We are a DIY chain and sell garden tools under our own brand. We want a small robotic lawn mower that works without a boundary wire, made for us under contract, for owners of small gardens.

1. Volume is 20,000 a year. Aim for a factory cost of EUR 190 without the charging station.
2. It keeps a lawn of 300 m² and finds the lawn's edge itself. The owner installs nothing but the station. It runs at least 0.6 hours per charge.
3. It cuts a swath of at least 140 mm. The height is set without tools, from 25 mm or lower to 45 mm or higher, in at least five marked steps.
4. It climbs a 20% slope.
5. It measures at most 570 x 360 x 250 mm, to fit our carton, and weighs at most 7.5 kg. One hand carries it; the carrying point takes 70 N.
6. It lives outdoors in sun and rain and gets hosed down: IP45. It notices rain and goes home.
7. It must pass EN 50636-2-107. A large red stop is reachable from above. Blades stand still within 2 seconds of a stop or a lift, and the mower reacts when it bumps into something.
8. Sound power is at most 60 dB(A).
9. It drives forward into our existing station. The station's tongue is 60 mm wide and 22 mm high, its middle 106 mm above the ground. Two sprung pins, 48 mm apart, stand 6 mm proud, press 4 N each and give 21 V at 1.1 A. A 38 kHz infrared beacon marks the centre line.
10. Owners change blades and battery with hand tools.
11. Range colours: dark grey body, lighter grey accent, green for what the owner turns.
12. The maker builds garden power tools. It has no plastic welding and no two-colour moulding, and assembles by hand with electric screwdrivers.

The designer's answer:

**What the lawn and the slope ask**

I plan for 6.7 kg, or 66 N. On a 20% slope 13 N of that pulls downhill. If grass drags with 15% of the weight, add 10 N. At a wheel radius of 89 mm, 23 N needs 2.0 N m, or 1.0 N m per driven wheel.

At 0.31 m/s and a 160 mm swath the mower covers 0.05 m²/s. In 0.6 hours that is about 107 m². A charge of 1.1 Ah at the station's 1.1 A takes about an hour and a half, as the current fades toward the end, so six trips in a summer day pass over 300 m² about twice. A small battery is therefore enough: five cells give 18 V x 1.1 Ah = 20 Wh, or 0.66 hours at an average of 30 W.

**Finding the edge without a wire**

Satellite positioning needs a second antenna in the garden and a clear sky, and need 2 rules out the antenna. A camera sees grass end at a path or bed, and costs one module and one processor board. It looks 28° down through a glass window under a brow that shades it. The price is that the mower works only in daylight.

**Driven wheels at the nose**

With driven wheels at the tail of a 516 mm body, the nose would lie some 420 mm ahead of the axle and swing into the beds at each turn. I put the two driven wheels near the nose, which then reaches only 175 mm ahead, and let one caster trail behind. The camera barely swings when the mower turns on the spot. The tail, 339 mm behind the axle, swings instead, and nothing there senses contact directly. A pressure-sensing strip round the tail skirt must do so, at the cost of one more part and its lead.

About four fifths of the weight rests on the driven wheels by my estimate. Two staggered rows of 24 spikes give them grip.

Each wheel has a 36 mm planetary gearmotor on the axle line, rated 2 N m with a 4.5 N m peak, against the 1.0 N m needed. Brushed motors need one H-bridge each and keep the cost down; brush wear is the price. A 688 bearing in the motor mount carries the wheel, 20 mm from the wheel's middle, and the gearbox's own bearing takes the reaction. If a wheel scrubs sideways with as much as the 26 N that it carries, the 8 mm shaft sees 26 x (89 + 20) = 2,800 N mm, or 56 MPa. The shaft slides into the bearing and is held by retaining compound, so no press force passes through the gears.

**Small blades that give way**

A rigid bar hits a stone with the whole rotor behind it. Three razor blades of 2.4 g swing back instead. They pivot 53.5 mm from the spindle and reach 26 mm further, so their corners sweep 160 mm. A wider disc would drain the small battery and bring blades nearer to feet; here the tips stay about 70 mm inside the skirt. The uncut strip beside a wall is the price, some 80 mm wide.

A 0.15 N m brushless motor turns the disc directly at 3,000 rpm. Tip speed is 25 m/s, which keeps noise down. Disc, blades and screws have an inertia of about 0.0002 kg m², so stopping in 2 seconds takes 0.03 N m on average. The windings are shorted to brake, and their gate drivers keep their supply after a stop.

A shield surrounds the disc and reaches 5 mm below the blades at every height. Its front is a comb with twelve 7 mm slots that let grass in.

**Height without moving the body**

Raising the whole body would move the charging contacts off the station's pins. So only the cutter moves. A dial turns a drum whose three lugs run in a six-start thread of 50 mm lead on the motor's cup, and the cup rises 5 mm for each 36°. Seven marks from 20 to 50 mm take 216°, less than one turn. A fine thread would need several turns and could have no simple scale.

So steep a thread may run back. The 0.8 kg cutter turns it with 8 N x 50 / 2π = 64 N mm. A ball plunger of at least 7 N, in notches with flanks near 45° at 40 mm radius, holds about 280 N mm. Friction aside, a root that lifts the shield with more than (280 + 64) x 2π / 50 = 43 N would still turn the dial and leave the grass longer than set. Runs over roots must show whether the plunger has to be stiffer.

**One dry room**

Sealing each motor and board separately would mean many small housings. One tub and one inner cover hold the motors and all boards but the keypad's, which has a gasketed box of its own. Welding is not available, so twelve screws press a 3 mm foam gasket to 2.1 mm. A rubber bellows closes the gap round the moving cutter, lip seals close the wheel shafts, and an O-ring closes the dial's stem. The battery has its own bay behind a gasketed hatch in the belly, and only its socket passes through to the dry room.

The tub is glass-filled polypropylene, which is cheap, stiff and takes up little water. The visible shell, apart from the polycarbonate lid, is ASA, which stands sunlight better than ABS. Each colour is a piece of its own: dark deck and skirt, grey frame, green dial, red button. At 20,000 a year moulds pay for all of these. Nearly all of the housings draw straight or with simple slides.

**Bumps, lifts and the stop**

A floating shell over the whole mower senses every side but adds weight and large gaps. I float only the nose, on four sprung posts with 4 mm of travel. The springs push 13 N at rest and 26 N at the end. The station's 8 N lands level with the upper pair, which holds only 6.5 N, so the top of the nose gives about 1 mm there; the sensors must trip later than that. The springs take up about 0.08 J of the 0.32 J at full speed; the end stops take the rest. The nose is a sensor, not a buffer.

The caster drops 6 mm when the tail is lifted, and a magnet reports it. Spring and weight push it down with about 2.4 N. Backing up a slope must leave more than that on the caster.

The stop button is 104 mm wide, hinged under the keypad lid, and needs 7 to 12 N above its springs. Its magnet works through the sealed cover, on a latch that cuts the supply of all motor drivers. Two steel pins on the deck sense rain.

**Carrying**

The grey frame runs back into a handle with about 28 mm of room for fingers. Taken about the middle screws, 70 N at x = 290 pulls the rear pair with 70 x 185 / 117 = 111 N, or 55 N per screw on 10 mm of thread. Taken as a 50 x 3 mm top with two 8 x 3 mm legs over a span of 198 mm, the bar sees about 19 MPa. That leaves out twist.

**Leads, assembly and service**

Outside leads end in four sealed plugs on the cover, with 4, 5, 6 and 12 poles, so none fits a wrong socket. The strips on tail and brow need poles too, and no two plugs may then have the same number. The blade motor's leads have a loop for the 30 mm of travel.

Bellows, guide and cutter go into the tub first, then board, nose, drives and caster. The cover closes the room, which can be leak-tested, with the battery's opening and the cover's vent plugged, before skirt and top go on. Dial, wheels and battery come last. For service, a rocker in the belly cuts the battery's plus lead. Four screws free the battery hatch, and one hex-socket screw frees each blade.

**Check against the brief**

1. Cost: not costed. Bought parts, mouldings and labour, with the missing strips and sensors, must be added up against the EUR 190 before release. Camera guidance, brushed wheel motors, a small battery and moulded housings serve it.
2. Lawn: met on paper, as six trips of 107 m² make 640 m² a day against 300 m², before overlap and turns; edge finding to be tested. Run time: 0.66 hours if the average stays at 30 W, to be tested. The diode in the charging path and the cells' ageing eat into that spare tenth; if they use it up, the pack needs cells of higher capacity.
3. Swath 160 mm, height 20 to 50 mm in seven steps: met.
4. Slope: torque met, 1.0 against 2 N m. Grip to be tested.
5. Size 516 x 323 x 227 mm: met, with 570 - 516 = 54 mm of length left for the strips on brow and tail. Mass: 6.7 kg without these strips and the wheels' lift sensors, to be weighed with them. Handle at 70 N: to be tested for twist.
6. IP45: to be tested, above all at the bellows, the wheels' lip seals and the blade shaft, which has only its motor's sealed bearing. Rain sensing: provided.
7. Standard and 2-second stop: to be tested. Bump and lift sensing: not yet met. Only the caster has a lift sensor; a lifted nose or side shows through tilt and wheel current. Each driven wheel must get one too that also works at a standstill; how the wheel can drop without opening the dry room is to be worked out, and it adds cost. The brow stands 19.5 mm ahead of the bumper, so a wall that the camera misses also shows only through wheel current and tilt. A strip like the tail's must run round the brow's edge, since even a longer bumper would fall behind the brow on the way down a slope; that it clears the camera's view and the station is to be checked. On a steep slope in reverse the caster's margin against a false lift signal is small; it must be worked out from the weighed centre of mass, and the caster's spring made softer if need be.
8. Noise: to be tested.
9. Station: the fit is met. The contacts are 48 mm apart and bare from 102 to 111 mm above the ground. The pins push the nose in by about 1 mm, so its trip point is to be tested. A 38 kHz receiver with a left and a right eye looks for the beacon; whether it leads the mower onto the pins is to be tested too.
10. Blades and battery: met, with a 3 mm hex key and a screwdriver.
11. Colours: met. The hub caps are dark grey like the wheels, since the owner doesn't turn them; only the dial and its grip are green.
12. No welding or two-colour moulding: met. The many screws cost labour.

The model below still lacks the wheels' lift sensors and the strips on tail and brow. Sensors and strips must be in it before I release it.

design.py (build123d, millimetres) builds the pieces and their assembly, and ends with product, the parts list, where each made piece names the folder of its shop programs. Its other words: bodies: what moves as one, the first standing still; joins: how the copies of a body hold; joints: a tree, each at 0 in the pose drawn; holds_by: the pair that keeps a setting, or hand, or load; lifted: off the floor for this move; stops: copies that meet at the end of a range; couples: gears, screws, belts and cables; followers: pushed along until they touch; rolls: how it runs on the floor; springs: their two ends; cables: drawn only; order: each copy with the way it comes from, and how far; show: about six seconds of the product at work; along: threaded on before the wire is fixed; yearly: how many are made in a year; spec: the ratings, loads, sizes and flows of such a product; turn: leaves its place by turning; lead: screwed in along its way; drives: what moves each axis. Part 1 of 4:

FILE: design.py
"""The drive axle lies at x = 0, the nose points to -x. Housings are built where they sit; turned, round and bought pieces stand on their own axis."""
import functools
import math
from bisect import bisect

from build123d import *


# ---------------------------------------------------------------- common sizes
WALL = 3
THIN = 2.2  # wall of the small mouldings
DRAFT, CORE_DRAFT, SHUT_OFF = 1.5, 0.6, 3  # the last where the halves of a mould meet through an opening
FILLET, TIGHT_FILLET, ROOT = 1.5, 1.2, 0.8  # in the corner between two walls, the same where room is short, and at the foot of a rib or boss
HEM = 1.5  # taken off a rim that would end in a feather edge
SEAT_T = 2.5  # floor of a sunk screw seat
GAP = 0.4  # between neighbouring covers
BIG_SCREW, BIG_PILOT, BIG_CLEAR, BIG_BOSS = 3.5, 2.8, 4.1, 7.6  # screws for plastics
SMALL_SCREW, SMALL_PILOT, SMALL_CLEAR, SMALL_BOSS = 2.9, 2.3, 3.5, 6.4
SEAT_PLAY, RIB_GRIP = 0.06, 0.2  # a moulded seat is wider than its bearing, its crush ribs narrower
MAGNET_D, MAGNET_H, BIG_MAGNET_D, BIG_MAGNET_H = 6, 3, 10, 5
UP, DOWN, AHEAD, ASTERN = (0, 0, 1), (0, 0, -1), (-1, 0, 0), (1, 0, 0)
SIDES = (1, -1)

# ---------------------------------------------------------------- axes
AXLE_Z = 89
WHEEL_OUT, WHEEL_WIDTH = 160, 41
ARCH_R = 98
BLADE_X = 155  # dial and blade spindle
CUT_LOW, CUT_HIGH, CUT_SET, CUT_STEP = 20, 50, 45, 5
LEAD = 50  # of the height thread
CASTER_X, CASTER_TRAIL, CASTER_R, CASTER_DROP = 291, 16, 27, 6
LID_HINGE, LID_OPEN, LID_PRESS = (-127, 214.2), 100, 0.8  # x, z; degrees up, past upright; degrees down, which trips the latch
STOP_HINGE, STOP_ANGLE = (-26, 205), 4.8  # x, z; degrees, which lower the magnet by 4
BUMPER_TRAVEL = 4

# ---------------------------------------------------------------- grey frame
# The crown: at each x, the heights at these y.
FRAME_Y = (0, 40, 65, 80, 95, 110, 125, 140, 160)
FRAME_CROWN = {
    -160: (156, 155, 152, 147, 141, 134, 127, 119, 108),
    -125: (178, 177, 174, 170, 164, 157, 150, 143, 133),
    -100: (188, 187, 185, 182, 177, 170, 163, 155, 144),
    -75: (196, 195, 193, 191, 187, 182, 175, 167, 156),
    -50: (203, 202, 201, 199, 196, 192, 187, 181, 173),
    -25: (208, 207, 206, 205, 203, 200, 196, 192, 186),
    0: (211, 210, 209, 208, 207, 204, 200, 195, 188),
    25: (213, 212, 212, 211, 209, 205, 200, 194, 185),
    50: (214, 214, 213, 212, 210, 205, 197, 186, 171),
    75: (215, 215, 214, 213, 210, 202, 188, 169, 141),
    100: (215, 215, 214, 213, 210, 200, 183, 159, 125),
    150: (213, 213, 212, 211, 207, 196, 179, 156, 121),
    200: (212, 212, 210, 208, 203, 192, 175, 153, 120),
    250: (208, 207, 205, 202, 197, 188, 173, 153, 122),
    290: (203, 202, 199, 196, 191, 183, 170, 152, 124),
    330: (190, 189, 187, 184, 179, 172, 162, 147, 123),
}
FRAME_EDGE = [(-150, 62, 152), (-141, 75, 152), (-122, 98, 152), (-97, 127, 152), (-80, 145, 152), (-45, 148, 175), (0, 148, 187),
              (45, 148, 176), (87, 147, 143), (151, 133, 156), (204, 122, 170), (257, 108, 180), (292, 91, 183), (309, 60, 186), (315, 0, 187)]
FRAME_EDGE_CORNERS, FRAME_LEAN, FRAME_FLANGE = (0, 4, 8), 10, 11
# Round the opening: x, y of the crest, then x, y and depth of the bevel's foot.
FRAME_CREST = [(-165, 70, -165, 69, 1.5), (-140, 75, -140, 73.5, 1.5), (-95, 87, -95, 79, 4.5), (-25, 94, -25, 83, 6), (50, 94, 50, 83, 6),
               (150, 88, 150, 77, 6), (215, 80, 215, 69, 6), (256, 71, 249, 61, 6), (268, 47, 259, 42, 6), (271, 0, 262, 0, 6)]
FRAME_TIP_X, FRAME_TIP_SINK = -130, 1.5  # where the hollow ends in each tip, and how much thicker the bevel is there
FRAME_POSTS = [(-74, 110, 162), (105, 110, 174), (222, 99, 170)]  # x, y, z where frame and chassis meet
DECK_FIXINGS = [(-52, 96, 178), (25, 99, 189), (125, 95, 191), (198, 88, 189)]  # x, y, z where frame and deck meet
DECK_EAR = (8.5, 40)  # round each of those: radius, half its width where it runs out inside the deck
LINER_FIXINGS = [(283, 0, 192), (279, 46, 191.5)]
LINER_DEPTH, LINER_TIP_X = 18, 238
LINER_EDGE = [(218, 84), (250, 84), (287, 79), (302, 55), (308, 0)]

# ---------------------------------------------------------------- deck
DECK_Y = (0, 30, 60, 80, 100, 120, 140, 160)
DECK_CROWN = {
    -165: (149, 148, 146, 141, 133, 121, 105, 86),
    -140: (164, 163, 161, 156, 148, 135, 118, 98),
    -100: (182, 181, 178, 173, 165, 152, 134, 112),
    -50: (197, 196, 193, 189, 182, 169, 149, 123),
    0: (206, 205, 202, 198, 191, 177, 154, 124),
    50: (209, 208, 205, 202, 195, 179, 153, 120),
    100: (209, 208.5, 206, 202.5, 196, 179, 152, 118),
    150: (207.5, 207, 204.5, 201, 194, 176, 149, 116),
    200: (204.5, 204, 201, 198, 192, 176, 150, 118),
    230: (198, 197, 194, 192, 189, 177, 153, 123),
    260: (183, 182, 179, 180, 183, 174, 153, 126),
    290: (162, 161, 159, 160, 161, 156, 141, 120),
    345: (128, 128, 127, 126, 124, 120, 112, 100),
}
DECK_EDGE = [(-151, 0), (-149, 36), (-142, 72), (-92, 78), (-88, 87), (-25, 91), (50, 91), (150, 85), (235, 77), (272, 66), (286, 38), (289, 0)]
DECK_EDGE_CORNERS, DECK_TUCK_X, CHIN_Z, CHIN_LEAN = (2, 3, 4), (-92.5, 219), 152.5, 20
BAY_Z = 166  # floor of the bay for camera and keypad
BAY = [(-170, 67), (-112, 67), (-112, 44), (-33, 44)]
CAMERA_WAY, CAMERA_WAY_D = (-108.5, -25.5), 9  # drains the bay, and passes the camera lead's small plug
KEY_WAY, KEY_TOWER, GROMMET_HOLE, GROMMET_BORE = (-78, 5), (36, 178), 24, 3.5  # tower: diameter, top; its hole passes the keypad lead's plug, 22 wide
FINGER_WELL, FINGER_HALF, FINGER_FALL, FINGER_FLARE = (250, 163), 38, 9, 36  # under the handle: x, z where its floor begins; degrees
DISH_Z, DISH_FLOOR_R, DISH_RIM_R = 204.5, 44.5, 50
DIAL_HOLE_D = 25
TICK_LENGTH, TICK_WIDTH, TICK_DEPTH = 5, 1.2, 0.5
RAIN_X, RAIN_Z, RAIN_FLOOR_R, RAIN_RIM_R, RAIN_PIN_Y = 93, 205, 9.5, 14.5, 5.5
RAIN_RIB = (14, 2, 5.5)
LATCH_X, LATCH_Z, LATCH_SEAT_Z = -13, 206, 203  # where the lid's magnet meets the touch latch
LATCH_BODY, LATCH_FLANGE, LATCH_PLUNGER, LATCH_THROW = (9, 19), (11, 1), (5, 13), 6  # diameter and length of each

# ---------------------------------------------------------------- hood, lid and camera window
# The facets of the canopy, each through three points.
BROW_FACET = [(-149, 0, 220), (-149, 40, 220), (-175, 0, 207.5)]
CHEEK_FACET = [(-145, 42, 219.5), (-38, 70, 197), (-126, 72, 172)]
WING_FACET = [(-138, 42, 219.3), (-1, 42, 214), (-37, 69, 199)]
BROW_LIP = [(-175.5, 0, 203), (-175.5, 40, 203), (-175, 0, 215)]
CHEEK_LIP = [(-174, 45, 203), (-127, 73, 167), (-173.5, 44.3, 215)]
BROW_UNDERSIDE = [(-175.5, 0, 203), (-127, 0, 167), (-127, 50, 167)]
CANOPY_TOP, CANOPY_FALL, CANOPY_CROWN_R = (-145, 220.7), 2.2, 750  # x, z; degrees; radius across
CANOPY_BLEND, WING_BLEND = 9, 5
HOOD_T, VISOR_T, STOP_T = 2.6, 2, 2.7  # walls
LID_EDGE = [(-141.5, 0), (-140.8, 22), (-138.5, 41), (-37, 67.5), (-1.5, 54)]
LID_GAP, LID_RIM, LID_RING = 1.1, 4.5, (-30, 7)
LID_EAR_Y, LID_PIN_D, LID_PIN_HEAD, LID_PIN_KNURL, LID_PIN_Y = 27, 2.5, (4, 0.8), (2.68, 3), 32
HINGE_RELIEF = [(-140, 39), (-112, 45), (-112, 48.8), (-129.5, 45.3), (-140, 41.6)]  # room for the lid's rim as it swings
HOOD_FIXINGS = [(-102, 60, 171), (-82, 62, 177)]
BADGE_SIZE, BADGE_AT, BADGE_T = (15, 59), -164.5, 1.5
VISOR_TILT, VISOR_EYE, WINDOW = 28, (-147, 183), (26, 18, 1)  # the camera looks down by the tilt
VISOR_FRONT_Y, VISOR_END = 40, (-123, 66)
VISOR_BACK_X, VISOR_TONGUE = -115, (-104, 20)
VISOR_FIXING = (-110, 13)

# ---------------------------------------------------------------- stop button
STOP_BASE = [(0.5, 52), (14, 52), (39, 36)]
STOP_TOP = [(5.5, 35.5, 227), (13, 36, 226), (36, 29, 222.7)]
STOP_SHOULDER = (208, 210, 215)
STOP_NOTCH = (27, 5, 2.5)  # half width, height, depth
STOP_WELL_Z, STOP_POST, STOP_GUIDE_Z, STOP_SEAT_Z = 188, (18, 25), 199, 215
STOP_POST_END, STOP_GUIDE_D, STOP_GUIDE_HOLE = STOP_GUIDE_Z - SEAT_T, 15.2, 7.4
STOP_FOOT_Z = 193.4  # the rear edge meets the well's floor at the end of the swing
STOP_ARM_Y, STOP_ARM_T, STOP_TRENCH = 27, 2.5, (3.6, 190)  # two arms reach under the lid to the hinge; trench: width, floor
STOP_MAGNET = (22, 180)  # x, z; south pole down

# ---------------------------------------------------------------- nose: band and guard float as one on four sprung posts
BAND_LOW = [(-155.5, 0, 90), (-154, 30, 90), (-149, 60, 90), (-139, 93, 90), (-127, 120, 90), (-114, 145, 90), (-99, 170, 90)]
BAND_CREASE = [(-153, 0, 137), (-151.5, 30, 137), (-146, 60, 137), (-136, 93, 137), (-124.5, 120, 137), (-112, 145, 137), (-97, 170, 137)]
BAND_HIGH = [(-146, 0, 160), (-144, 30, 160), (-136, 58, 160), (-115, 88, 160), (-92, 113, 160), (-66, 138, 160), (-40, 160, 160)]
BAND_Z, BAND_SIDE, BAND_FLANGE, BAND_CORNER = (100, 151), 148.5, 10, 4
BAND_RIM = 3.6  # the band's top is no wider
PORT = [(31, 81.5), (47, 100), (31, 122.5)]  # y, z of the charging opening's corners
PORT_BACK_X, PORT_BORDER = -135, (6, 1.3)  # the band is sunk round the opening: width, depth
GUARD_LOW = [(-139, 0, 38), (-138.5, 30, 38), (-136, 60, 38), (-134, 80, 38), (-132, 94, 38), (-126, 124, 38), (-115, 156, 38), (-108, 170, 38)]
GUARD_CREASE = [(-156, 0, 70), (-155, 30, 70), (-150.5, 60, 70), (-146, 80, 69), (-141.5, 94, 70), (-130.5, 124, 81), (-116.5, 156, 92), (-109.5, 170, 94)]
GUARD_HIGH = [(-153.5, 0, 106), (-152, 30, 106), (-147, 60, 106), (-141, 80, 106), (-135.5, 94, 106), (-124, 124, 106), (-110, 156, 106), (-103, 170, 106)]
GUARD_FACE = [(92, 54), (104, 45), (158, 52), (158, 98), (100, 99)]  # y, z
GUARD_BLEND = 2.5  # along its lower edge and its ends
GUARD_BACK = [(-112, 112), (-98, 138), (-98, 180)]  # x, y
PLATE_X, PLATE_HALF, PLATE_TOP, BAND_FIXING = -121, 98, 128, (84, 114)  # the wall that carries the band
TEETH_PITCH, TEETH, TOOTH_T, TOOTH_Z = 20, 10, 2.2, 50.5
NOSE_POSTS, NOSE_POST_D, NOSE_SLOT = [(112, 66), (112, 106)], 7.2, 7.8  # y, z on guard and band
GUARD_EAR_X, BUMPER_SEAT_X = -97.3, -109.3  # the two seats of the springs
BUMPER_MAGNETS, BUMPER_MAGNET_X = [(62, 70), (62, 141)], -104  # y, z on guard and band, so that a low and a high knock each drive a pair in; upright, the rim at x
CONTACT_Y, CONTACT_Z, CONTACT_WIDTH = 24, (99, 118), 9
HOMING_PANE = (36, 18, 108)  # width, height, z
RECEIVER, RECEIVER_X, RECEIVER_FIXING, RECEIVER_T = (27, 9), -124, (9, 94), 2  # behind the pane: its head; the face of its plate; y, z

# ---------------------------------------------------------------- tail skirt
SKIRT_CREASE = [(78, 148, 122), (124, 153, 78), (190, 149, 78), (255, 144, 78), (297, 126, 78), (326, 78, 78), (336, 38, 78), (338, 0, 78)]
SKIRT_WAIST = [(78.5, 142, 136), (124, 140, 125), (190, 135, 120), (250, 133, 118), (290, 119, 117), (319, 73, 117), (330, 36, 117), (332, 0, 117)]
SKIRT_HIGH = [(80, 132, 205), (124, 122, 205), (190, 107, 205), (234, 99, 205), (256, 89, 205), (285, 57, 205), (298, 28, 205), (302, 0, 205)]
SKIRT_Z = 50
SKIRT_OPENING = [(60, 121), (128, 121), (144, 102), (208, 98), (250, 48)]
SKIRT_FIXINGS = [(166, 112), (271, 65)]

# ---------------------------------------------------------------- wheel; z runs outward from the tread's outer face
SPIKES, SPIKE_PHASE, SPIKE_ROOT, SPIKE_TIP, RIM_R = 24, 15.75, 5, 1.6, 80
TREAD_RIB = (2.4, 2)  # between the two rows: width, height
FACE_R, FACE_DEPTH, SPOKE_PHASE = 76, 23, 39
POCKET = (71.5, 9.7, 19.5, 11)  # outer radius, half the spoke's width, radius at the hub, depth of the bevel
SPOKE_FLARE = (53, 21)  # radius where it begins, degrees at the rim
SLOT = (24, 65, 14)  # from, to, width
CAP_R, CAP_RING_R, CAP_TOP = 17.5, 12.3, 1.5
FACE_FIXING = (66, 15.5)  # along and beside the spoke
HUB_AF, HUB_Z, WEB_T = 17, (-30, -10), 4

# ---------------------------------------------------------------- dial; z = 0 at its underside, the pointer on +x
DIAL_Z, DIAL_R, DIAL_H, DIAL_CENTRE_R, DIAL_ANGLE = 204, 35, 10.5, 21, 255
GRIP_H, GRIP_AXIS_Z, GRIP_PIN_D, GRIP_BEVEL = 5.5, 6.3, 3, (2.5, 1.5)
DIAL_LEDGE, CENTRE_HOOK = 8.5, (16, 3, 1.3)  # radius, half width and height of the catch

# ---------------------------------------------------------------- chassis
TUB_PLAN, TUB_CORNER, TUB_WALL, EAR_T = [(-100, 96), (175, 96), (258, 58)], 24, 3.5, 3.2
RIM_Z, EAR_Z, FLOOR_Z, CUTTER_FLOOR_Z, STEP_X, KEEL_Z = 126, 121.5, 56, 70, 63, 46
KEEL_Y, KEEL_X, GATE_AT = (10, 30, 50, 70), (-91, 16), (-8, 0)
COVER_FIXINGS = [(-108, 35), (-48, 104), (48, 104), (135, 104), (203, 92), (266, 32)]
COVER_TAB, COVER_TAB_BLEND = 10.5, 2.5  # a tab for each of those screws: its width, and the blend where it leaves the flange
GASKET_W, GASKET_H, GASKET_SQUEEZE, GASKET_GROOVE = 4, 3, 0.9, 5
FLANGE_Z = RIM_Z + GASKET_H - GASKET_SQUEEZE
COVER_TOP, TURRET, TURRET_TOP, DOME_R, DOME_TOP, COLLAR_Z = 152.5, (-16, 38, 26), 174.5, 49, 184.5, 193
SPLASH_Y, SPLASH_WALL = 83, [(-76, 151), (-75, 171), (-40, 183), (5, 190), (112, 190), (113, 151)]  # keeps what the wheels throw off the cover
VENT_AT, VENT_HOLE = (70, -55), 5
# Sealed sockets in the cover take every lead from outside: x, y, the way that the plug's outlet points, poles.
PORTS = {"Nose": (-35, 62, 180, 6), "Lift": (218, -40, -90, 4), "Keypad": (5, 59, 0, 12), "Camera": (5, -59, 0, 5)}
PORT_THREAD, PORT_FLANGE, PORT_NUT, PORT_TAIL = (12, 1, 12), (17, 2.5), (15, 3), 8  # thread: diameter, pitch, length; nut: across flats, height
PLUG_D, PLUG_Z, PLUG_OUTLET = 15, (4.5, 29), (8, 18, 23)  # above the cover; outlet: diameter, length, height
SWITCH_AT, SWITCH_HOLE, SWITCH_BEZEL, SWITCH_DEPTH, SWITCH_TAB_X = (40, 78.5), (19.2, 13), (24, 17), (11, 17), 3.5  # the usual cut-out of a 21 x 15 rocker; depth of body and tabs
CLIP_X, CLIP_Y, CLIP_Z, CLIP_SLOT = (41, 140), -82, (110, 124), 3.4  # ribs whose slots pinch the long leads
PACK_X, PACK, PACK_Z, FOAM_T = 41, (20, 95, 72), 59, 4  # five 18650 cells in a row
BATTERY_BAY, BATTERY_PAD, BAY_WALL = (20.5, 95.4), (10, 90), 2.8
PACK_PLUG_Y, PACK_PINS, PACK_SOCKET, PACK_SOCKET_EAR = 19, (2.5, 7, 5), (10, 18, 12.5), (14, 2.5)  # pins: diameter, length, pitch; ear: y, thickness
HATCH, HATCH_T, HATCH_FIXINGS = (41, 134), 3.5, [(31, 60), (51, 60)]
HATCH_RIBS = (-15.5, -4.5, 4.5, 15.5)
HATCH_SEAL, HATCH_SEAL_W, HATCH_SEAL_T, HATCH_GROOVE = (34, 110), 3, 3, 2.05

# ---------------------------------------------------------------- wheel drive; z runs outward from the gearbox's face
PAD_Y, PAD_BORE, PAD_D, MOUNT_PITCH, MOUNT_T = 106, 41, 49.4, 46, 4
GEAR_D, GEAR_L, CAN_L, ENCODER_L, GEAR_PILOT, GEAR_PCD = 36, 40, 47, 10, (22, 2), 28
SHAFT_D, SHAFT_FLAT, SHAFT_L, HUB_PLAY = 8, 7, 43.5, 0.04
GEAR_SHAFT_D = 7.98  # 8 f7: the wheel bearing slides on, so that no press works through the gears
BEARING_688, BEARING_AT, NOSE_D, NOSE_L = (8, 10.6, 16, 5), 11, 21.8, 22.5
SEAL_D, SEAL_W, SEAL_AT = 18, 5, 17  # DIN 3760: a straight seat, reamed H8
FLAT_AT = WHEEL_OUT + HUB_Z[0] - PAD_Y

# ---------------------------------------------------------------- cutter and height adjustment; the cup's z = 0 is its underside
CUT_DROP = 16
CUP_Z = CUT_SET + CUT_DROP
CUP_R, CREST_R, CUP_FLOOR, CUP_RINGS, KEY = 33, 36, 3.5, (45, 53), (4.5, 59.5, 67.8)
LEAD_WINDOW, LEAD_Z = (14, 56.4, 66.4), 64  # width, from, to: it passes the motor's larger plug, 12 x 8.5
THREAD_Z, STARTS, RIB_ANGLES, LUG_Z, LUG_ANGLE = (70, 111), 6, (12, 20), 141.5, 18
WELL_R, WELL_T, WELL_Z, LIP_T, LIP_SQUEEZE, GUIDE_FIXING_R = 53, 3.6, 90, 1.5, 0.3, 63
BEAD_D, BEAD_R, BEAD_SQUEEZE = 3, WELL_R + WELL_T / 2, 0.8  # the bellows' upper lip ends in a round bead, which the guide's flange presses on the well
GUIDE_Z, GUIDE_R, GUIDE_FLANGE_Z = (72, 134), 39.4, WELL_Z + BEAD_D - BEAD_SQUEEZE
BEAD_Z = (WELL_Z + GUIDE_FLANGE_Z) / 2
DRUM_TOP, STEM_D, STEM_AF = 180.5, 16, 12
POST_R, POST_T, POST_HALF, STOP_TAB, DETENT_Z, NOTCH_DEPTH = 43, 12, 6.5, 5.5, 143, 0.55
PLUNGER_D, PLUNGER_L, PLUNGER_STROKE, PLUNGER_SOCKET, BALL_D, PLUNGER_TIP_R = 6, 15, 1, (3, 2.4), 3.5, GUIDE_R + 0.8
BELLOWS_R, FOLDS, BELLOWS_T = (42, 51), 4, 1.3
MOTOR_D, MOTOR_L, MOTOR_PILOT, MOTOR_PCD, SPINDLE_END = 42, 64, 20, 28, -13
SHIELD_R, SHIELD_T, SHIELD_RIM_Z, SHIELD_FIXING_R = 89, 2.7, -CUT_DROP - 5, 27  # the rim reaches 5 below the blades at every height
COMB_SLOTS, COMB_PITCH, COMB_SLOT, COMB_Z = 12, 10, 7, -10  # the front of the rim is a comb that lets grass in, but no finger of 12; degrees; width; top
COMB_T, COMB_BLEND = 4.5, 2.5  # the comb meets what passes under the bumper, so it is thicker than the rim, and its slots end round
HUB_D, HUB_NECK, HUB_PILOT, HUB_LEVELS, HUB_PCD, SET_SCREW_Z = 32, 16, 12, (-1, -4, -10, -13), 22, -7
DISC_R, DISC_T, PIVOT_R, PIVOT_Z, NUT_Z = 63, 3, 53.5, -15.1, -11.5
SLEEVE, SLEEVE_FLANGE = (4.1, 6), (10, 0.8)  # steel between the blade screw's shoulder and its nut: bore, outside
BLADE, BLADE_EYE, BLADE_BEVEL = (35, 18, 0.6), (9, 6.3), 15  # the common razor blade for robotic mowers
PIVOT_HEAD, PIVOT_SHOULDER, PIVOT_THREAD, PIVOT_SOCKET = (10, 3), (6, 1.1), (4, 9.5), (3, 2)

# ---------------------------------------------------------------- caster
CASTER_WIDTH, CASTER_WEB, FORK_GAP, FORK_T, FORK_CROWN_Z, FORK_TOP = 24, 3.2, 27.2, 4, 58, 73
TOWER_Z, BUSH = 76, (8, 10, 10, 15, 1)  # bore, outside, length, flange, its thickness
STEM_RUN, STEM_KNURL, STEM_COLLAR, STEM_FOOT, CLIP_GROOVE = 7.95, 8.07, (14, 2), 14, (7, 0.95)
STEM_GROOVE_Z = EAR_Z + BUSH[4] + CASTER_DROP - FORK_TOP
STEM_TOP = STEM_GROOVE_Z + 3
BEARING_686, SPACER = (6, 8.2, 13, 5), (8, 6.1, 1.5)
AXLE_D, AXLE_HEAD, AXLE_GROOVE = 5.97, (10, 2), (5, 0.75)
AXLE_GRIP = FORK_GAP + 2 * FORK_T + 0.3

# ---------------------------------------------------------------- electrics
BOARD_T, BOARD_HOLE, BOARD_POST = 1.6, 3.3, 8.5
MAIN_BOARD, MAIN_AT = (68, 150), (-57, 0, 68)
MAIN_HOLES = [(-29, 70), (29, 70), (-29, 0), (29, 0)]
SOCKETS = {"battery": (27, 54), "nose": (-27, 45), "left drive": (27, -22), "right drive": (27, 22), "blade": (27, -55), "blade sensors": (27, -40),
           "keypad": (-27, 19), "stop": (-27, -12), "lift": (-27, -23), "vision": (-27, -35), "left bumper": (-27, -48), "right bumper": (0, 69)}
HALL_BOARD, HALL_HOLE_Y, HALL_SENSOR_X = (22, 32), 12, 7
LIFT_SENSOR, LIFT_SENSOR_EAR = (24, 32, 7), 2
VISION_BOARD, VISION_AT, VISION_HOLES, VISION_SOCKETS = (50, 76), (-36, 0), [(-21, 34), (21, 34)], [(-22, -27), (-22, 23)]
CONSOLE_X, CONSOLE_HALF, CONSOLE_TOP, CONSOLE_FIXINGS = (-101, -37), 40, 206, [(-81, 32.5), (-57, 32.5)]
CONSOLE_SEAL_T, CONSOLE_RIM_Z = 2, BAY_Z + 1.4  # the bosses stand on the deck, and the rim squeezes the foam by 30%
KEY_BOARD, KEY_BOARD_X, KEY_BOARD_Z, KEY_HOLES = (46, 54), -68, 196.15, [(-18.5, 22.5), (18.5, 22.5)]
KEYS, LAMPS = [(8, -15), (8, -5), (8, 5), (8, 15)], [(-3, -10), (-3, 0), (-3, 10)]
FIN_Y, FIN_T = 30.2, 4.4
CAMERA_BACK, CAMERA_BOARD, CAMERA_HOLE_Y, BRACKET_T, BRACKET_W, BRACKET_BEND_R, BRACKET_END_X = 19, (25, 20), 9.5, 1, 36, 1, -105
BRACKET_HEAD, BRACKET_HOLES = 7, [(CAMERA_HOLE_Y, 2.4), (-CAMERA_HOLE_Y, 2.4), (0, 8)]  # above the camera's axis; y and diameter
CAMERA_CASE, LENS_D, LENS_SEAL_T = 4.8, 12, 4  # the case lies so far behind the visor's face, and squeezes the foam by 30%
CONTACT_T, CONTACT_TAIL, CONTACT_DETENT, CONTACT_TIP, CONTACT_BEND_R = 0.5, (4.8, 12), (1.4, 3.4), 0.8, 1.5  # a 4.8 x 0.5 tab to IEC 61210; its hole: diameter, from the tip
RAIN_PIN_D, RAIN_PIN_COLLAR, RAIN_PIN_TIP, RAIN_PIN_SHANK = 2.5, (4.6, 1), 3, 11
STOP_SPRING = {"wire": 0.7, "outer": 9, "active_coils": 6, "free_length": 22, "fitted_length": STOP_SEAT_Z - STOP_GUIDE_Z}
BUMPER_SPRING = {"wire": 0.8, "outer": 10.4, "active_coils": 5, "free_length": 16, "fitted_length": round(GUARD_EAR_X - BUMPER_SEAT_X, 1)}
CASTER_SPRING = {"wire": 0.6, "outer": 10, "active_coils": 7, "free_length": 16, "fitted_length": 8.1}  # 1.5 N on the ground, 0.4 N dropped
BEND, OVER_COVER_Z = 3.3, 157.5  # radius of a cable's bends, in diameters; where leads run between cover and deck


# ================================================================ modelling helpers
def sin(degrees):
    return math.sin(math.radians(degrees))


def cos(degrees):
    return math.cos(math.radians(degrees))


def tan(degrees):
    return math.tan(math.radians(degrees))


def polar(radius, degrees):
    return radius * cos(degrees), radius * sin(degrees)


def both(points, across=1):
    """The points, and their mirror images on the other side of the mower."""
    return list(points) + [tuple(-v if k == across else v for k, v in enumerate(p)) for p in reversed(points) if p[across]]


def curve(knots, values):
    """The natural cubic spline through the values, as a function."""
    n, h = len(knots), [b - a for a, b in zip(knots, knots[1:])]
    lower, right, bend = [0] * n, [0] * n, [0] * n
    for i in range(1, n - 1):
        pivot = 2 * (h[i - 1] + h[i]) - h[i - 1] * lower[i - 1]
        lower[i] = h[i] / pivot
        right[i] = (6 * ((values[i + 1] - values[i]) / h[i] - (values[i] - values[i - 1]) / h[i - 1]) - h[i - 1] * right[i - 1]) / pivot
    for i in range(n - 2, 0, -1):
        bend[i] = right[i] - lower[i] * bend[i + 1]

    def at(t):
        i = min(max(bisect(knots, t) - 1, 0), n - 2)
        b = (t - knots[i]) / h[i]
        a = 1 - b
        return a * values[i] + b * values[i + 1] + ((a ** 3 - a) * bend[i] + (b ** 3 - b) * bend[i + 1]) * h[i] ** 2 / 6
    return at


def crown(ys, rows):
    """The height of a smooth, symmetric surface at x, y; with depth, that of the surface so far inside it."""
    across = [curve([-y for y in ys[:0:-1]] + list(ys), row[:0:-1] + row) for row in rows.values()]
    along = functools.cache(lambda y: curve(list(rows), [section(y) for section in across]))

    def height(x, y, depth=0):
        slope_x, slope_y = along(y)(x + 0.5) - along(y)(x - 0.5), along(y + 0.5)(x) - along(y - 0.5)(x)
        return along(y)(x) - depth * math.hypot(1, slope_x, slope_y)
    height.span = min(rows), max(rows)
    return height


frame_top, deck_top = crown(FRAME_Y, FRAME_CROWN), crown(DECK_Y, DECK_CROWN)


@functools.cache
def under(height, depth=0, drop=0):
    """All that lies under a crown: depth is measured square to it, drop straight down."""
    x0, x1 = height.span
    xs, ys = [x0 + (x1 - x0) * k / 28 for k in range(29)], range(-160, 161, 16)
    wires = []
    for x in xs:
        top = Edge.make_spline([(x, y, height(x, y, depth) - drop) for y in ys], parameters=list(range(len(ys))))
        wires.append(Wire([top, *Wire.make_polygon([top @ 1, (x, ys[-1], 0), (x, ys[0], 0), top @ 0], close=False).edges()]))
    return Solid.make_loft(wires)


def ring(half, corners, spacing):
    """A closed, symmetric outline through points that run from nose to tail on the +y side: smooth except at the corners."""
    order = both([(k, p[1]) for k, p in enumerate(half)])
    points, guide = both(half), both(spacing)
    breaks = [j for j, (k, _) in enumerate(order) if k in corners]
    edges = []
    for a, b in zip(breaks, breaks[1:] + [breaks[0] + len(points)]):
        run, steps = [points[j % len(points)] for j in range(a, b + 1)], [0]
        for j in range(a, b):
            steps.append(steps[-1] + math.dist(guide[j % len(points)][:2], guide[(j + 1) % len(points)][:2]))
        edges.append(Edge.make_line(*run) if len(run) == 2 else Edge.make_spline(run, parameters=steps))
    return Wire(edges)


def shifted(normals, depth):
    """The shortest step that goes so deep behind faces with these normals."""
    step = Vector()
    for _ in range(60):
        step += sum((n * (depth - step.dot(n)) for n in normals), Vector()) / len(normals) * 0.5
    return step


def lofted(levels, corners, depth=0):
    """A ruled loft through rings, listed from the bottom up; the first and last are level. With depth, the body so far inside it."""
    grid = [[Vector(*p) for p in both(level)] for level in levels]
    moved = []
    for k, level in enumerate(levels):
        row, count = [], len(grid[k])
        for i, p in enumerate(grid[k][:len(level)]):
            rises = [(grid[j][i] - p) * (j - k) for j in (k - 1, k + 1) if 0 <= j < len(levels)]
            runs = [(grid[k][(i + 1) % count] - p).normalized(), (p - grid[k][i - 1]).normalized()]
            normals = [run.cross(rise).normalized() for rise in rises for run in (runs if i in corners else [runs[0] + runs[1]])]
            step = shifted([Vector(n.X, n.Y, n.Z * (len(rises) - 1)) for n in normals], depth)
            row.append((p.X + step.X, (p.Y + step.Y) * bool(level[i][1]), p.Z + step.Z))
        moved.append(row)
    return Solid.make_loft([ring(row, corners, levels[0]) for row in moved], ruled=True)


def leaning(edge, corners, lean, z0, z1, depth=0):
    """A wall from z0 to z1 through the points of edge, leaning inward by lean as it rises."""
    points, levels = [Vector(*p) for p in both(edge)], [[], []]
    for i, (x, y, z) in enumerate(edge):
        runs = [points[(i + 1) % len(points)] - points[i], points[i] - points[i - 1]]
        normals = [Vector(run.Y, -run.X).normalized() for run in runs]
        inward = shifted(normals, 1) if i in corners else (normals[0] + normals[1]).normalized()
        for level, height in zip(levels, (z0, z1)):
            amount = (height - z) * tan(lean) + depth / cos(lean)
            level.append((x + inward.X * amount, (y + inward.Y * amount) * bool(y), height))
    return Solid.make_loft([ring(level, corners, edge) for level in levels], ruled=True)


def outline(points, radius=0, inset=0):
    """A polygon with round corners, moved inward by inset."""
    corners = [Vector(*p) for p in points]
    turn = math.copysign(1, sum(a.cross(b).Z for a, b in zip(corners, corners[1:] + corners[:1])))
    marks = []
    for before, p, after in zip(corners[-1:] + corners, corners, corners[1:] + corners[:1]):
        a, b = (p - before).normalized(), (after - p).normalized()
        p += Vector(-a.Y - b.Y, a.X + b.X) * turn * inset / (1 + a.dot(b))
        r = radius and max(radius - inset * math.copysign(1, turn * a.cross(b).Z), 0.5)
        half = math.acos(min(a.dot(b), 1)) / 2
        marks.append((p - a * r * math.tan(half), p + (b - a).normalized() * r * (1 / math.cos(half) - 1), p + b * r * math.tan(half)))
    edges = []
    for mark, following in zip(marks, marks[1:] + marks[:1]):
        edges += [Edge.make_three_point_arc(*mark)] * bool(radius) if radius else []
        edges.append(Edge.make_line(mark[2], following[0]))
    return Wire(edges)


def prism(points, start, end, radius=0, inset=0, draft=DRAFT, plane=Plane.XY):
    """An outline drawn at start and extruded to end, narrowing by the draft on the way."""
    ends = ((start, inset), (end, inset + abs(end - start) * tan(draft)))
    return Solid.make_loft([plane.offset(at) * outline(points, radius, by) for at, by in ends], ruled=True)


def rectangle(x0, x1, y0, y1):
    return [(x0, y0), (x1, y0), (x1, y1), (x0, y1)]


def hexagon(across_flats):
    return [polar(across_flats / 2 / cos(30), 60 * k) for k in range(6)]


def block(x0, x1, y0, y1, z0, z1):
    return Solid.make_box(x1 - x0, y1 - y0, z1 - z0, Plane((x0, y0, z0)))


def peg(at, d, length, way=UP, draft=0):
    """A round boss or hole that has diameter d where it begins and widens by the draft along its way."""
    plane = Plane(at, z_dir=way)
    return Solid.make_cone(d / 2, d / 2 + length * tan(draft), length, plane) if draft else Solid.make_cylinder(d / 2, length, plane)


def pilot(at, d, depth, way=UP):
    """The cored hole for a screw that forms its own thread."""
    return peg(Vector(at) - Vector(way), d + 0.1, depth + 1, way, -CORE_DRAFT)


def stalk(at, d, length, way=UP, draft=0):
    """The same as a loft, for a boss or cup that runs into a sculpted wall."""
    plane = Plane(Location(Plane(at, z_dir=way)) * Rot(0, 0, 20))
    return Solid.make_loft([Wire.make_circle(d / 2 + s * tan(draft), plane.offset(s)) for s in (0, length / 2, length)])


def turned(profile, at=(0, 0, 0), way=UP):
    """A profile of (radius, height) points revolved about its axis; a third number rounds that corner."""
    section = Face(Wire.make_polygon([(r, 0, z) for r, z, *_ in profile]))
    for r, z, blend in (point for point in profile if len(point) == 3):
        section = section.fillet_2d(blend, section.vertices().sort_by_distance((r, 0, z))[:1])
    return Plane(at, z_dir=way) * Solid.revolve(section, 360, Axis.Z)


def one(shape):
    """The body that a chain of cuts leaves."""
    solids = [s for part in shape for s in part.solids()] if isinstance(shape, list) else shape.solids()
    return max(solids, key=lambda s: s.volume)


def less(solid, *tools):
    """The solid after each tool, or list of tools, in turn is taken from it."""
    for tool in tools:
        solid = one(solid.cut(*tool) if isinstance(tool, list) else solid.cut(tool))
    return solid


def rounded(solid, radius, where):
    """The solid with a blend on each edge whose middle passes the test."""
    return one(solid.fillet(radius, [e for e in solid.edges() if where(e @ 0.5)]))


def sharp_edges(shape, where, sign):
    """The edges whose middle passes the test, and where the surface folds outward (1) or inward (-1) by 30 degrees or more."""
    sides = {}
    for face in shape.faces():
        for edge in face.edges():
            if where(edge @ 0.5):
                sides.setdefault(edge, []).append(face.normal_at(edge @ 0.5))
    return [edge for edge, normals in sides.items() if sign * normals[0].cross(normals[-1]).dot(edge % 0.5) > sin(30)]


def inside_corners(shape, where=lambda p: True):
    return sharp_edges(shape, where, -1)


def eased(solid, radius, where=lambda p: True):
    """The solid with its outside corners rounded; taken from a piece, it leaves blends in the inside corners."""
    return one(solid.fillet(radius, sharp_edges(solid, where, 1)))


def round_about(fixings, radius):
    """The test for what lies within the radius of these upright screws, on either side of the mower."""
    return lambda p: any(math.dist((p.X, p.Y), fixing[:2]) < radius for fixing in both(fixings))


def floored(pocket, radius):
    """The pocket with a blend round its floor."""
    return one(pocket.fillet(radius, pocket.faces().sort_by(Axis.Z)[0].edges()))


def arch(radius, half=170):
    """The room round the drive axle: round above, opening out toward the ground."""
    a = 4
    points = [(-radius * cos(a), AXLE_Z + radius * sin(a)), (0, AXLE_Z + radius), (radius * cos(a), AXLE_Z + radius * sin(a))]
    foot = points[2][0] + points[2][1] * tan(a)
    top = Edge.make_three_point_arc(*[(x, -half, z) for x, z in points])
    sides = Wire.make_polygon([top @ 1, (foot, -half, 0), (-foot, -half, 0), top @ 0], close=False)
    return Solid.extrude(Face(Wire([top, *sides.edges()])), (0, 2 * half, 0))


def crush_ribs(d, z0, z1):
    """Six ribs in the seat of a bearing of diameter d; they yield, so that the grip outlasts the scatter of the moulding."""
    r = (d - RIB_GRIP) / 2 + 0.8
    return [peg((*polar(r, 30 + 60 * k), z0), 1.6, abs(z1 - z0), UP if z1 > z0 else DOWN) for k in range(6)]


def cups(fixings, boss, depth):
    """Sunk seats for the screw bosses of the piece above, as seen so deep inside the wall."""
    return [stalk((x, y, z - depth * SEAT_T / WALL), boss + 1.4 + 2 * depth * 0.7, 70, UP, DRAFT) for x, y, z in both(fixings)]


# ================================================================ outer shell
@functools.cache
def frame_opening(depth=0):
    foot = [(x, y, frame_top(cx, cy) - down - (x < FRAME_TIP_X) * FRAME_TIP_SINK * depth / WALL) for cx, cy, x, y, down in FRAME_CREST]
    crest = [(x + 1.7 * (cx - x), y + 1.7 * (cy - y), z + 1.7 * down) for (cx, cy, _, _, down), (x, y, z) in zip(FRAME_CREST, foot)]
    low = [(x - (x > 240) * (z - 130) * tan(DRAFT), y and y - (z - 130) * tan(DRAFT), 130) for x, y, z in foot]
    return lofted([low, foot, crest, [(x, y, 240) for x, y, _ in crest]], (0,), -depth)


def frame_sides(depth=0):
    return leaning(FRAME_EDGE, FRAME_EDGE_CORNERS, FRAME_LEAN, 118 - depth, 222, depth)


@functools.cache
def frame_body(depth=0):
    """The grey frame as a solid, so deep inside its outer face; a wall deep it is the hollow, whose corners are round."""
    body = less(one(frame_sides(depth) & under(frame_top, depth)), frame_opening(depth))
    if depth == WALL:
        body = one(body & prism(rectangle(FRAME_TIP_X, 340, -170, 170), 110, 240, draft=CORE_DRAFT))
        body = eased(body, TIGHT_FILLET, lambda p: p.Z > BAND_Z[1] and p.X > FRAME_TIP_X + 2)
    return body


@functools.cache
def frame_hems():
    """They blunt the flange's lower edge where the crown is steep: ahead of the wheels, and behind them."""
    rim = one(frame_sides() & under(frame_top, 0, FRAME_FLANGE - HEM)).edges().filter_by(lambda edge: (edge @ 0.5).Z > 140)
    nose_run, tail_run = [[edge @ (k / 48) for k in range(49)] for edge in (rim.sort_by_distance(FRAME_EDGE[2])[0], rim.sort_by(Axis.X)[-1])]
    tail_run = sorted((p.X, p.Z) for p in tail_run if p.Y > FRAME_EDGE[-3][1])
    (x0, z0), (x1, z1) = tail_run[0], tail_run[-1]
    hems = []
    for run in (sorted((p.X, p.Z) for p in nose_run[::4]), [(x0 - 10, z0 + 2), *tail_run, (x1 + 10, z1 - HEM)]):
        top = Edge.make_spline([(x, -170, z) for x, z in run])
        sides = Wire.make_polygon([top @ 1, (run[-1][0], -170, 102), (run[0][0], -170, 102), top @ 0], close=False)
        hems.append(Solid.extrude(Face(Wire([top, *sides.edges()])), (0, 340, 0)))
    return hems


def frame_underside(rise=0):
    """What trims the frame's flanges from below."""
    x0, x1 = DECK_TUCK_X
    tuck = one(under(deck_top, 0, -GAP - rise) & block(x0 - rise, x1 + rise, -96, 96, 105, 230))
    arches = [one(arch(ARCH_R + rise) & block(-120, 120, y0, y0 + 55, 10, 200)) for y0 in (-168, 113)]
    flange = less(under(frame_top, 0, FRAME_FLANGE - rise), block(x0 + 1, x1 - 1, -95, 95, 160, 230))
    return [flange, tuck, *arches, block(-170, -62, -170, 170, 100, BAND_Z[1] + 1 + rise), *[Pos(0, 0, rise) * hem for hem in frame_hems()]]


def hanging_bosses(fixings, d, height):
    """Bosses that hang from a crown and end inside its wall."""
    slope = lambda x, y: (height(x - 0.5, y) - height(x + 0.5, y), height(x, y - 0.5) - height(x, y + 0.5), 1)
    return [behind(stalk((x, y, z), d, 50, UP, 0.7), Plane((x, y, height(x, y, WALL / 2)), z_dir=slope(x, y))) for x, y, z in both(fixings)]


def blind_pilots(fixings, d, height):
    return [pilot((x, y, z), d, height(x, y, 2.2) - z - 0.5) for x, y, z in both(fixings)]


FRAME_GATE = (FRAME_EDGE[-1][0] + 0.7, 0, frame_top(FRAME_EDGE[-1][0], 0) - FRAME_FLANGE - 0.25)


def make_frame():
    small = DECK_FIXINGS + LINER_FIXINGS
    with BuildPart() as frame:
        add(frame_body())
        add(frame_body(WALL), mode=Mode.SUBTRACT)
        for trim in frame_underside():
            add(trim, mode=Mode.SUBTRACT)
        x, _, z = FRAME_GATE
        add(prism(rectangle(x - 2.4, x, -4, 4), z, z + 2.2, draft=1))  # land for the gate
        add(hanging_bosses(FRAME_POSTS, BIG_BOSS, frame_top) + hanging_bosses(small, SMALL_BOSS, frame_top))
        fillet(inside_corners(frame.part, round_about(FRAME_POSTS + small, BIG_BOSS / 2 + 1)), ROOT)
        add(blind_pilots(FRAME_POSTS, BIG_PILOT, frame_top) + blind_pilots(small, SMALL_PILOT, frame_top), mode=Mode.SUBTRACT)
    return frame.part


@functools.cache
def liner_body(depth=0):
    """The underside of the carrying handle, so deep inside its outer face; at its tips the floor rises with the deck."""
    sides = leaning([(x, y, 190) for x, y in LINER_EDGE], (0,), -8, 172, 212 + depth, depth)
    grip = leaning([(x + (x > 240) * 0.8, y and y + 0.8, frame_top(x, y) - FRAME_FLANGE) for _, _, x, y, _ in FRAME_CREST[5:]], (0,), 25, 170, 216, -depth)
    seats = [stalk((x, y, z - THIN + depth), 7 + 2 * depth, 25, DOWN, 3) for x, y, z in both(LINER_FIXINGS)]
    return less(sides, grip, under(frame_top, 0, LINER_DEPTH - depth), under(deck_top, 0, -GAP - depth), seats)


def liner_limit(drop=0):
    return under(frame_top, 0, FRAME_FLANGE + GAP + drop)


def make_handle_liner():
    with BuildPart() as liner:
        add(liner_body())
        add(eased(liner_body(THIN), TIGHT_FILLET, lambda p: p.X > 260 and p.Z < 200), mode=Mode.SUBTRACT)
        add(liner_limit(), mode=Mode.INTERSECT)
        add(prism(rectangle(200, LINER_TIP_X, -100, 100), 170, 210, draft=DRAFT), mode=Mode.SUBTRACT)
        add([peg((x, y, z + 1), SMALL_CLEAR, 5, DOWN) for x, y, z in both(LINER_FIXINGS)], mode=Mode.SUBTRACT)
    return one(liner.part)


def dish(x, floor_z, floor_r, rim_r, rise, depth):
    return turned([(0, -depth), (floor_r + depth * 0.4, -depth), (floor_r + depth * 0.4 + 2.5 * (rim_r - floor_r), 2.5 * rise - depth), (0, 2.5 * rise - depth)], (x, 0, floor_z))

def deck_plan(depth=0):
    """The deck's outline, with an ear round each fixing; only the chin has a flange."""
    sides = leaning([(x, y, 160) for x, y in DECK_EDGE], DECK_EDGE_CORNERS, 0.3, 140, 225, -depth)
    radius, half = DECK_EAR
    ear = Pos(0, radius / cos(45), 0) * prism([(0, 0), (-half, -half), (half, -half)], 141, 224, radius, -depth, 0.3)
    return one(sides.fuse(*[Location((x, y, 0), (0, 0, 180 * (y < 0))) * ear for x, y, _ in both(DECK_FIXINGS)]))


def finger_well(depth=0):
    """The hollow under the handle, open to the tail, as seen so deep inside its walls."""
    x, z = FINGER_WELL
    inset = -depth * tan(45 - FINGER_FLARE / 2)
    return Location((x, 0, z), (0, FINGER_FALL, 0)) * prism(rectangle(0, 110, -FINGER_HALF, FINGER_HALF), -depth, 50, 10, inset, -FINGER_FLARE)


def stop_ears():
    """They carry the stop button's hinge pin, under the lid."""
    x, z = STOP_HINGE
    return [fin([(x - 5, z - 9), (x - 3.8, z + 4), (x + 3.8, z + 4), (x + 7, z - 9)], side * (LID_PIN_Y - 2.2), 4.6, z - 8, z + 5) for side in (1, -1)]


@functools.cache
def deck_body(depth=0):
    """The deck as a solid before it is trimmed to its outline, so deep inside its outer face; a wall deep it is the hollow, whose corners are round."""
    chin = [(x + 0.5, y, CHIN_Z) for x, y in DECK_EDGE[:3]] + [(-124, 124, CHIN_Z), (300, 126, CHIN_Z)]
    body = one(under(deck_top, depth) & leaning(chin, (3, 4), CHIN_LEAN, 126 - depth, 216, depth))
    body = body if depth else one(body.fuse(*stop_ears()))
    guides = [peg((x, y, STOP_GUIDE_Z - depth * SEAT_T / WALL), STOP_GUIDE_D - 1.4 * depth, 20, DOWN, DRAFT) for x, y in both([STOP_POST])]
    tower = peg((*KEY_WAY, KEY_TOWER[1] - depth), KEY_TOWER[0] - 2 * depth, 20, DOWN, DRAFT)
    tower = rounded(tower, ROOT + WALL - depth, lambda p: p.Z > KEY_TOWER[1] - depth - 0.1)
    well, (width, floor) = [(STOP_BASE[0][0] - 0.6, STOP_BASE[0][1]), *STOP_BASE[1:]], STOP_TRENCH
    trenches = [prism(rectangle(BAY[-1][0] - 2, 2, y - width / 2, y + width / 2), floor - depth, 225, 0, -depth, -CORE_DRAFT) for y in (STOP_ARM_Y, -STOP_ARM_Y)]
    trenches = [rounded(trench, ROOT + depth, lambda p: p.Z < floor + 0.1 and BAY[-1][0] < p.X < 0) for trench in trenches]
    pockets = [less(prism(both(BAY), BAY_Z - depth, 225, 5.5, -depth, -DRAFT), tower), less(prism(both(well), STOP_WELL_Z - depth, 225, 2, -depth - 0.9, -CORE_DRAFT), guides), finger_well(depth)]
    body = less(body, *[floored(pocket, FILLET + depth) for pocket in pockets], trenches)
    if depth == WALL:
        at_roof = lambda p: abs(p.Z - deck_top(p.X, p.Y, WALL)) < 0.2 and VISOR_END[0] - 2 < p.X < DECK_EDGE[-1][0] - 4 and abs(p.Y) < SPLASH_Y
        body = eased(body, FILLET, lambda p: at_roof(p) or BAY[-1][0] < p.X < 0 and abs(abs(p.Y) - STOP_ARM_Y) < width + WALL)
    seats = [floored(cup, 0.5 + 0.7 * depth) for cup in cups(DECK_FIXINGS + HOOD_FIXINGS, SMALL_BOSS, depth)]
    body = less(body, dish(BLADE_X, DISH_Z, DISH_FLOOR_R, DISH_RIM_R, 4, depth), dish(RAIN_X, RAIN_Z, RAIN_FLOOR_R, RAIN_RIM_R, 4, depth), seats)
    return eased(body, ROOT, round_about(DECK_FIXINGS + HOOD_FIXINGS[1:], SMALL_BOSS + 0.2)) if depth == WALL else body


def tick_angles():
    return [DIAL_ANGLE + (cut - CUT_SET) * 360 / LEAD for cut in range(CUT_LOW, CUT_HIGH + 1, CUT_STEP)]


def make_deck():
    tick = prism(rectangle(DIAL_R + 2.5, DIAL_R + 2.5 + TICK_LENGTH, -TICK_WIDTH / 2, TICK_WIDTH / 2), -TICK_DEPTH, 1, draft=-10)
    length, width, height = RAIN_RIB
    with BuildPart() as deck:
        add(deck_body())
        add(deck_body(WALL), mode=Mode.SUBTRACT)
        add(deck_plan(), mode=Mode.INTERSECT)
        add(block(-170, -100, -100, 100, 130, CHIN_Z), mode=Mode.SUBTRACT)
        # rain sensor, lid catch, and bosses under the camera
        add(prism(rectangle(RAIN_X - length / 2, RAIN_X + length / 2, -width / 2 - 0.3, width / 2 + 0.3), RAIN_Z - 1, RAIN_Z + height, 0.8, draft=5))
        add([peg((RAIN_X, y, RAIN_Z - 7), 6, 5, UP, DRAFT) for y in (RAIN_PIN_Y, -RAIN_PIN_Y)])
        add(stalk((LATCH_X, 0, LATCH_SEAT_Z - 9), LATCH_BODY[0] + 4, 8.5, UP, 1))
        add([peg((x, y, BAY_Z - 9), SMALL_BOSS, 7, UP, 0.7) for x, y in both([VISOR_FIXING])])
        holes = [peg((x, y, z + 1), SMALL_CLEAR, 5, DOWN) for x, y, z in both(DECK_FIXINGS + HOOD_FIXINGS)]
        holes += [peg((x, y, BAY_Z + 1), SMALL_CLEAR, 5, DOWN) for x, y in both(CONSOLE_FIXINGS)]
        holes += [pilot((x, y, BAY_Z), SMALL_PILOT, 10, DOWN) for x, y in both([VISOR_FIXING])]
        holes += [peg((*CAMERA_WAY, BAY_Z + 1), CAMERA_WAY_D, 5, DOWN), peg((*KEY_WAY, KEY_TOWER[1] + 1), GROMMET_HOLE, 5, DOWN)]
        holes += [peg((x, y, STOP_GUIDE_Z + 1), STOP_GUIDE_HOLE, 5, DOWN) for x, y in both([STOP_POST])]
        holes += [peg((STOP_HINGE[0], -40, STOP_HINGE[1]), LID_PIN_D + 0.1, 80, (0, 1, 0))]
        holes += [peg((STOP_MAGNET[0], 0, STOP_WELL_Z + 1), BIG_MAGNET_D + 7.5, 5, DOWN), peg((BLADE_X, 0, DISH_Z + 1), DIAL_HOLE_D, 5, DOWN)]
        holes += [peg((RAIN_X, y, RAIN_Z + 1), RAIN_PIN_D - 0.08, 9, DOWN) for y in (RAIN_PIN_Y, -RAIN_PIN_Y)]
        holes += [peg((LATCH_X, 0, LATCH_SEAT_Z + 1), LATCH_BODY[0] - 0.08, 11, DOWN)]
        add(holes, mode=Mode.SUBTRACT)
        add(stalk((LATCH_X, 0, LATCH_SEAT_Z), LATCH_FLANGE[0] + 0.6, 4, UP, 3), mode=Mode.SUBTRACT)
        add(floored(peg((BLADE_X, 0, DIAL_Z - GAP), 2 * DIAL_R + 1.6, 3), 0.6), mode=Mode.SUBTRACT)
        add([Location((BLADE_X, 0, DISH_Z), (0, 0, a)) * tick for a in tick_angles()], mode=Mode.SUBTRACT)
    return deck.part


def facet(points, depth=0, side=1):
    """The plane through three points, facing away from the canopy's middle, so deep inside it."""
    a, b, c = [Vector(x, y * side, z) for x, y, z in points]
    normal = (b - a).cross(c - a).normalized()
    return Plane(a, z_dir=normal * math.copysign(1, normal.dot(a - Vector(-110, 0, 195)))).offset(-depth)


def behind(solid, *planes):
    for plane in planes:
        solid = one(solid.split(plane, Keep.BOTTOM))
    return solid


@functools.cache
def roof(depth=0):
    """The crowned top and the two wings that lid and hood share."""
    x, z = CANOPY_TOP
    barrel = Solid.make_cylinder(CANOPY_CROWN_R - depth, 600, Plane((-300, 0, -CANOPY_CROWN_R), x_dir=DOWN, z_dir=ASTERN))
    body = behind(one(block(-200, 10, -90, 90, 150, 240) & Location((x, 0, z), (0, CANOPY_FALL, 0)) * barrel), facet(WING_FACET, depth), facet(WING_FACET, depth, -1))
    return rounded(body, WING_BLEND + 3 - min(depth, 3), lambda p: 30 < abs(p.Y) < 50 and -190 < p.X < 0)


@functools.cache
def canopy(depth=0):
    """Hood and lid as one solid, so deep inside their outer face."""
    cheeks = behind(block(-200, 5, -110, 110, 155 - depth, 235), *[facet(f, depth, side) for f, side in ((BROW_FACET, 1), (CHEEK_FACET, 1), (CHEEK_FACET, -1))])
    brow = facet(BROW_FACET, depth)
    cheeks = rounded(cheeks, CANOPY_BLEND - depth, lambda p: abs(brow.to_local_coords(p).Z) < 0.01 and abs(p.Y) > 10)
    return behind(one(cheeks & roof(depth)), facet(BROW_LIP, depth), facet(CHEEK_LIP, depth), facet(CHEEK_LIP, depth, -1))


def lid_plan(inset=0, lean=DRAFT):
    return leaning([(x, y, 212) for x, y in LID_EDGE], (2, 3, 4), lean, 185, 230, inset)


def hood_underside(rise=0):
    """What trims the hood from below."""
    (x0, _, z0), (x1, _, z1), _ = BROW_UNDERSIDE
    brow = prism([(2 * x0 - x1, 2 * z0 - z1 + rise), (x1 + 0.3 * (x1 - x0), z1 + 0.3 * (z1 - z0) + rise), (2 * x0 - x1, 140)], -120, 120, draft=0, plane=Plane.XZ)
    return [under(deck_top, 0, -GAP - rise), brow]


def badge_place():
    (x0, _, z0), _, (x1, _, z1) = BROW_FACET
    return Plane((BADGE_AT, 0, z0 + (BADGE_AT - x0) * (z1 - z0) / (x1 - x0)), x_dir=(x0 - x1, 0, z0 - z1), z_dir=facet(BROW_FACET).z_dir)


def facet_z(points, x, y, depth):
    plane = facet(points, depth)
    return (plane.origin - Vector(x, y)).dot(plane.z_dir) / plane.z_dir.Z


def make_hood():
    with BuildPart() as hood:
        add(canopy())
        add(canopy(HOOD_T), mode=Mode.SUBTRACT)
        add([lid_plan(-LID_GAP, -0.5), block(LID_EDGE[3][0] + 1, 20, -100, 100, 150, 240)], mode=Mode.SUBTRACT)
        add([prism([(x, side * y) for x, y in HINGE_RELIEF], 205, 225, draft=-0.5) for side in (1, -1)], mode=Mode.SUBTRACT)
        for trim in hood_underside():
            add(trim, mode=Mode.SUBTRACT)
        add([one(one(stalk((x, y, z), SMALL_BOSS, 45, UP, 0.7) & canopy(1)).cut(lid_rim_room())) for x, y, z in both(HOOD_FIXINGS)])
        add([pilot((x, y, z), SMALL_PILOT, facet_z(CHEEK_FACET, x, abs(y), HOOD_T) - z) for x, y, z in both(HOOD_FIXINGS)], mode=Mode.SUBTRACT)
    return hood.part


@functools.cache
def lid_rim_room():
    return one(lid_plan(-LID_GAP - 0.3, -0.5).cut(roof(LID_RIM + 1)))


def make_badge():
    with BuildPart() as badge:
        with BuildSketch():
            RectangleRounded(*BADGE_SIZE, 2.5)
        extrude(amount=BADGE_T, taper=15)
    return badge.part


def lid_body(depth=0):
    return one(roof(depth) & lid_plan(depth))


def lid_underside(rise=0):
    """What trims the lid's rim from below; along the wings it ends square, and the rear corners meet the deck when the lid is pressed."""
    stroke = round((LID_EDGE[-1][0] - LID_HINGE[0]) * sin(LID_PRESS), 2)
    (x0, y0), (x1, y1) = LID_EDGE[2:4]
    hem = [(x, facet_z(WING_FACET, x, y0 + (x - x0) * (y1 - y0) / (x1 - x0), LID_RIM) + HEM + rise) for x in (LID_HINGE[0], x1)]
    wings = [prism(hem + [(x, 180) for x, _ in hem[::-1]], side * LID_PIN_Y, side * 90, draft=0, plane=Plane.XZ) for side in SIDES]
    return [one(roof(LID_RIM - rise) & prism(both([(-160, 85), (-39, 85), (-39, 60), (-6, 44), (8, 44)]), 160, 235, draft=0)), under(deck_top, 0, -stroke - rise), *wings]


def fin(points, y, thickness, root, tip):
    """A plate along the mower with this outline, thinning from its root to its tip."""
    plate = prism(rectangle(-170, 170, y - thickness / 2, y + thickness / 2), root, tip, draft=0.6)
    return one(plate & prism(points, -y - 5, -y + 5, 0.8, draft=0, plane=Plane.XZ))


def lid_notches(more=0):
    """In each rim, for the mould's pins and the hinge pin to pass."""
    (x, z), half = LID_HINGE, LID_PIN_HEAD[0] / 2 + 0.2 + more
    return [prism(rectangle(x - half, x + half, side * 36, side * 60), z + half, z - 6, draft=-3) for side in (1, -1)]


def make_lid():
    (x, z), (ring_x, ring_r), bore = LID_HINGE, LID_RING, LID_PIN_D + 0.3
    top = CANOPY_TOP[1] - (ring_x - CANOPY_TOP[0]) * tan(CANOPY_FALL)
    with BuildPart() as lid:
        add(lid_body())
        add(lid_body(THIN), mode=Mode.SUBTRACT)
        for trim in lid_underside():
            add(trim, mode=Mode.SUBTRACT)
        ear = [(x - 4.5, z + 4.4), (x - 3.5, z - 3.5), (x + 3.5, z - 3.5), (x + 12, z + 3.9)]
        add([fin(ear, y, 2.5, z + 5, z - 4) for y in (LID_EAR_Y, -LID_EAR_Y)])
        add(peg((LATCH_X, 0, LATCH_Z), MAGNET_D + 3.2, 8.6, UP, 1))
        add([peg((LATCH_X, 0, LATCH_Z - 1), MAGNET_D + 0.1, MAGNET_H + 1.1), peg((LATCH_X, 0, LATCH_Z), 4, 7.4),
             peg((x, -60, z), bore, 120, (0, 1, 0))], mode=Mode.SUBTRACT)
        add(lid_notches(), mode=Mode.SUBTRACT)
        add(Location((ring_x, 0, top), (0, CANOPY_FALL, 0)) * turned([(ring_r - 0.7, 0.3), (ring_r - 0.2, -0.4), (ring_r + 0.2, -0.4), (ring_r + 0.7, 0.3)]), mode=Mode.SUBTRACT)
    return lid.part


def eye_plane():
    """On the camera's axis at the visor's outer face; z looks out and down."""
    return Plane((VISOR_EYE[0], 0, VISOR_EYE[1]), x_dir=(0, 1, 0), z_dir=(-cos(VISOR_TILT), 0, -sin(VISOR_TILT)))
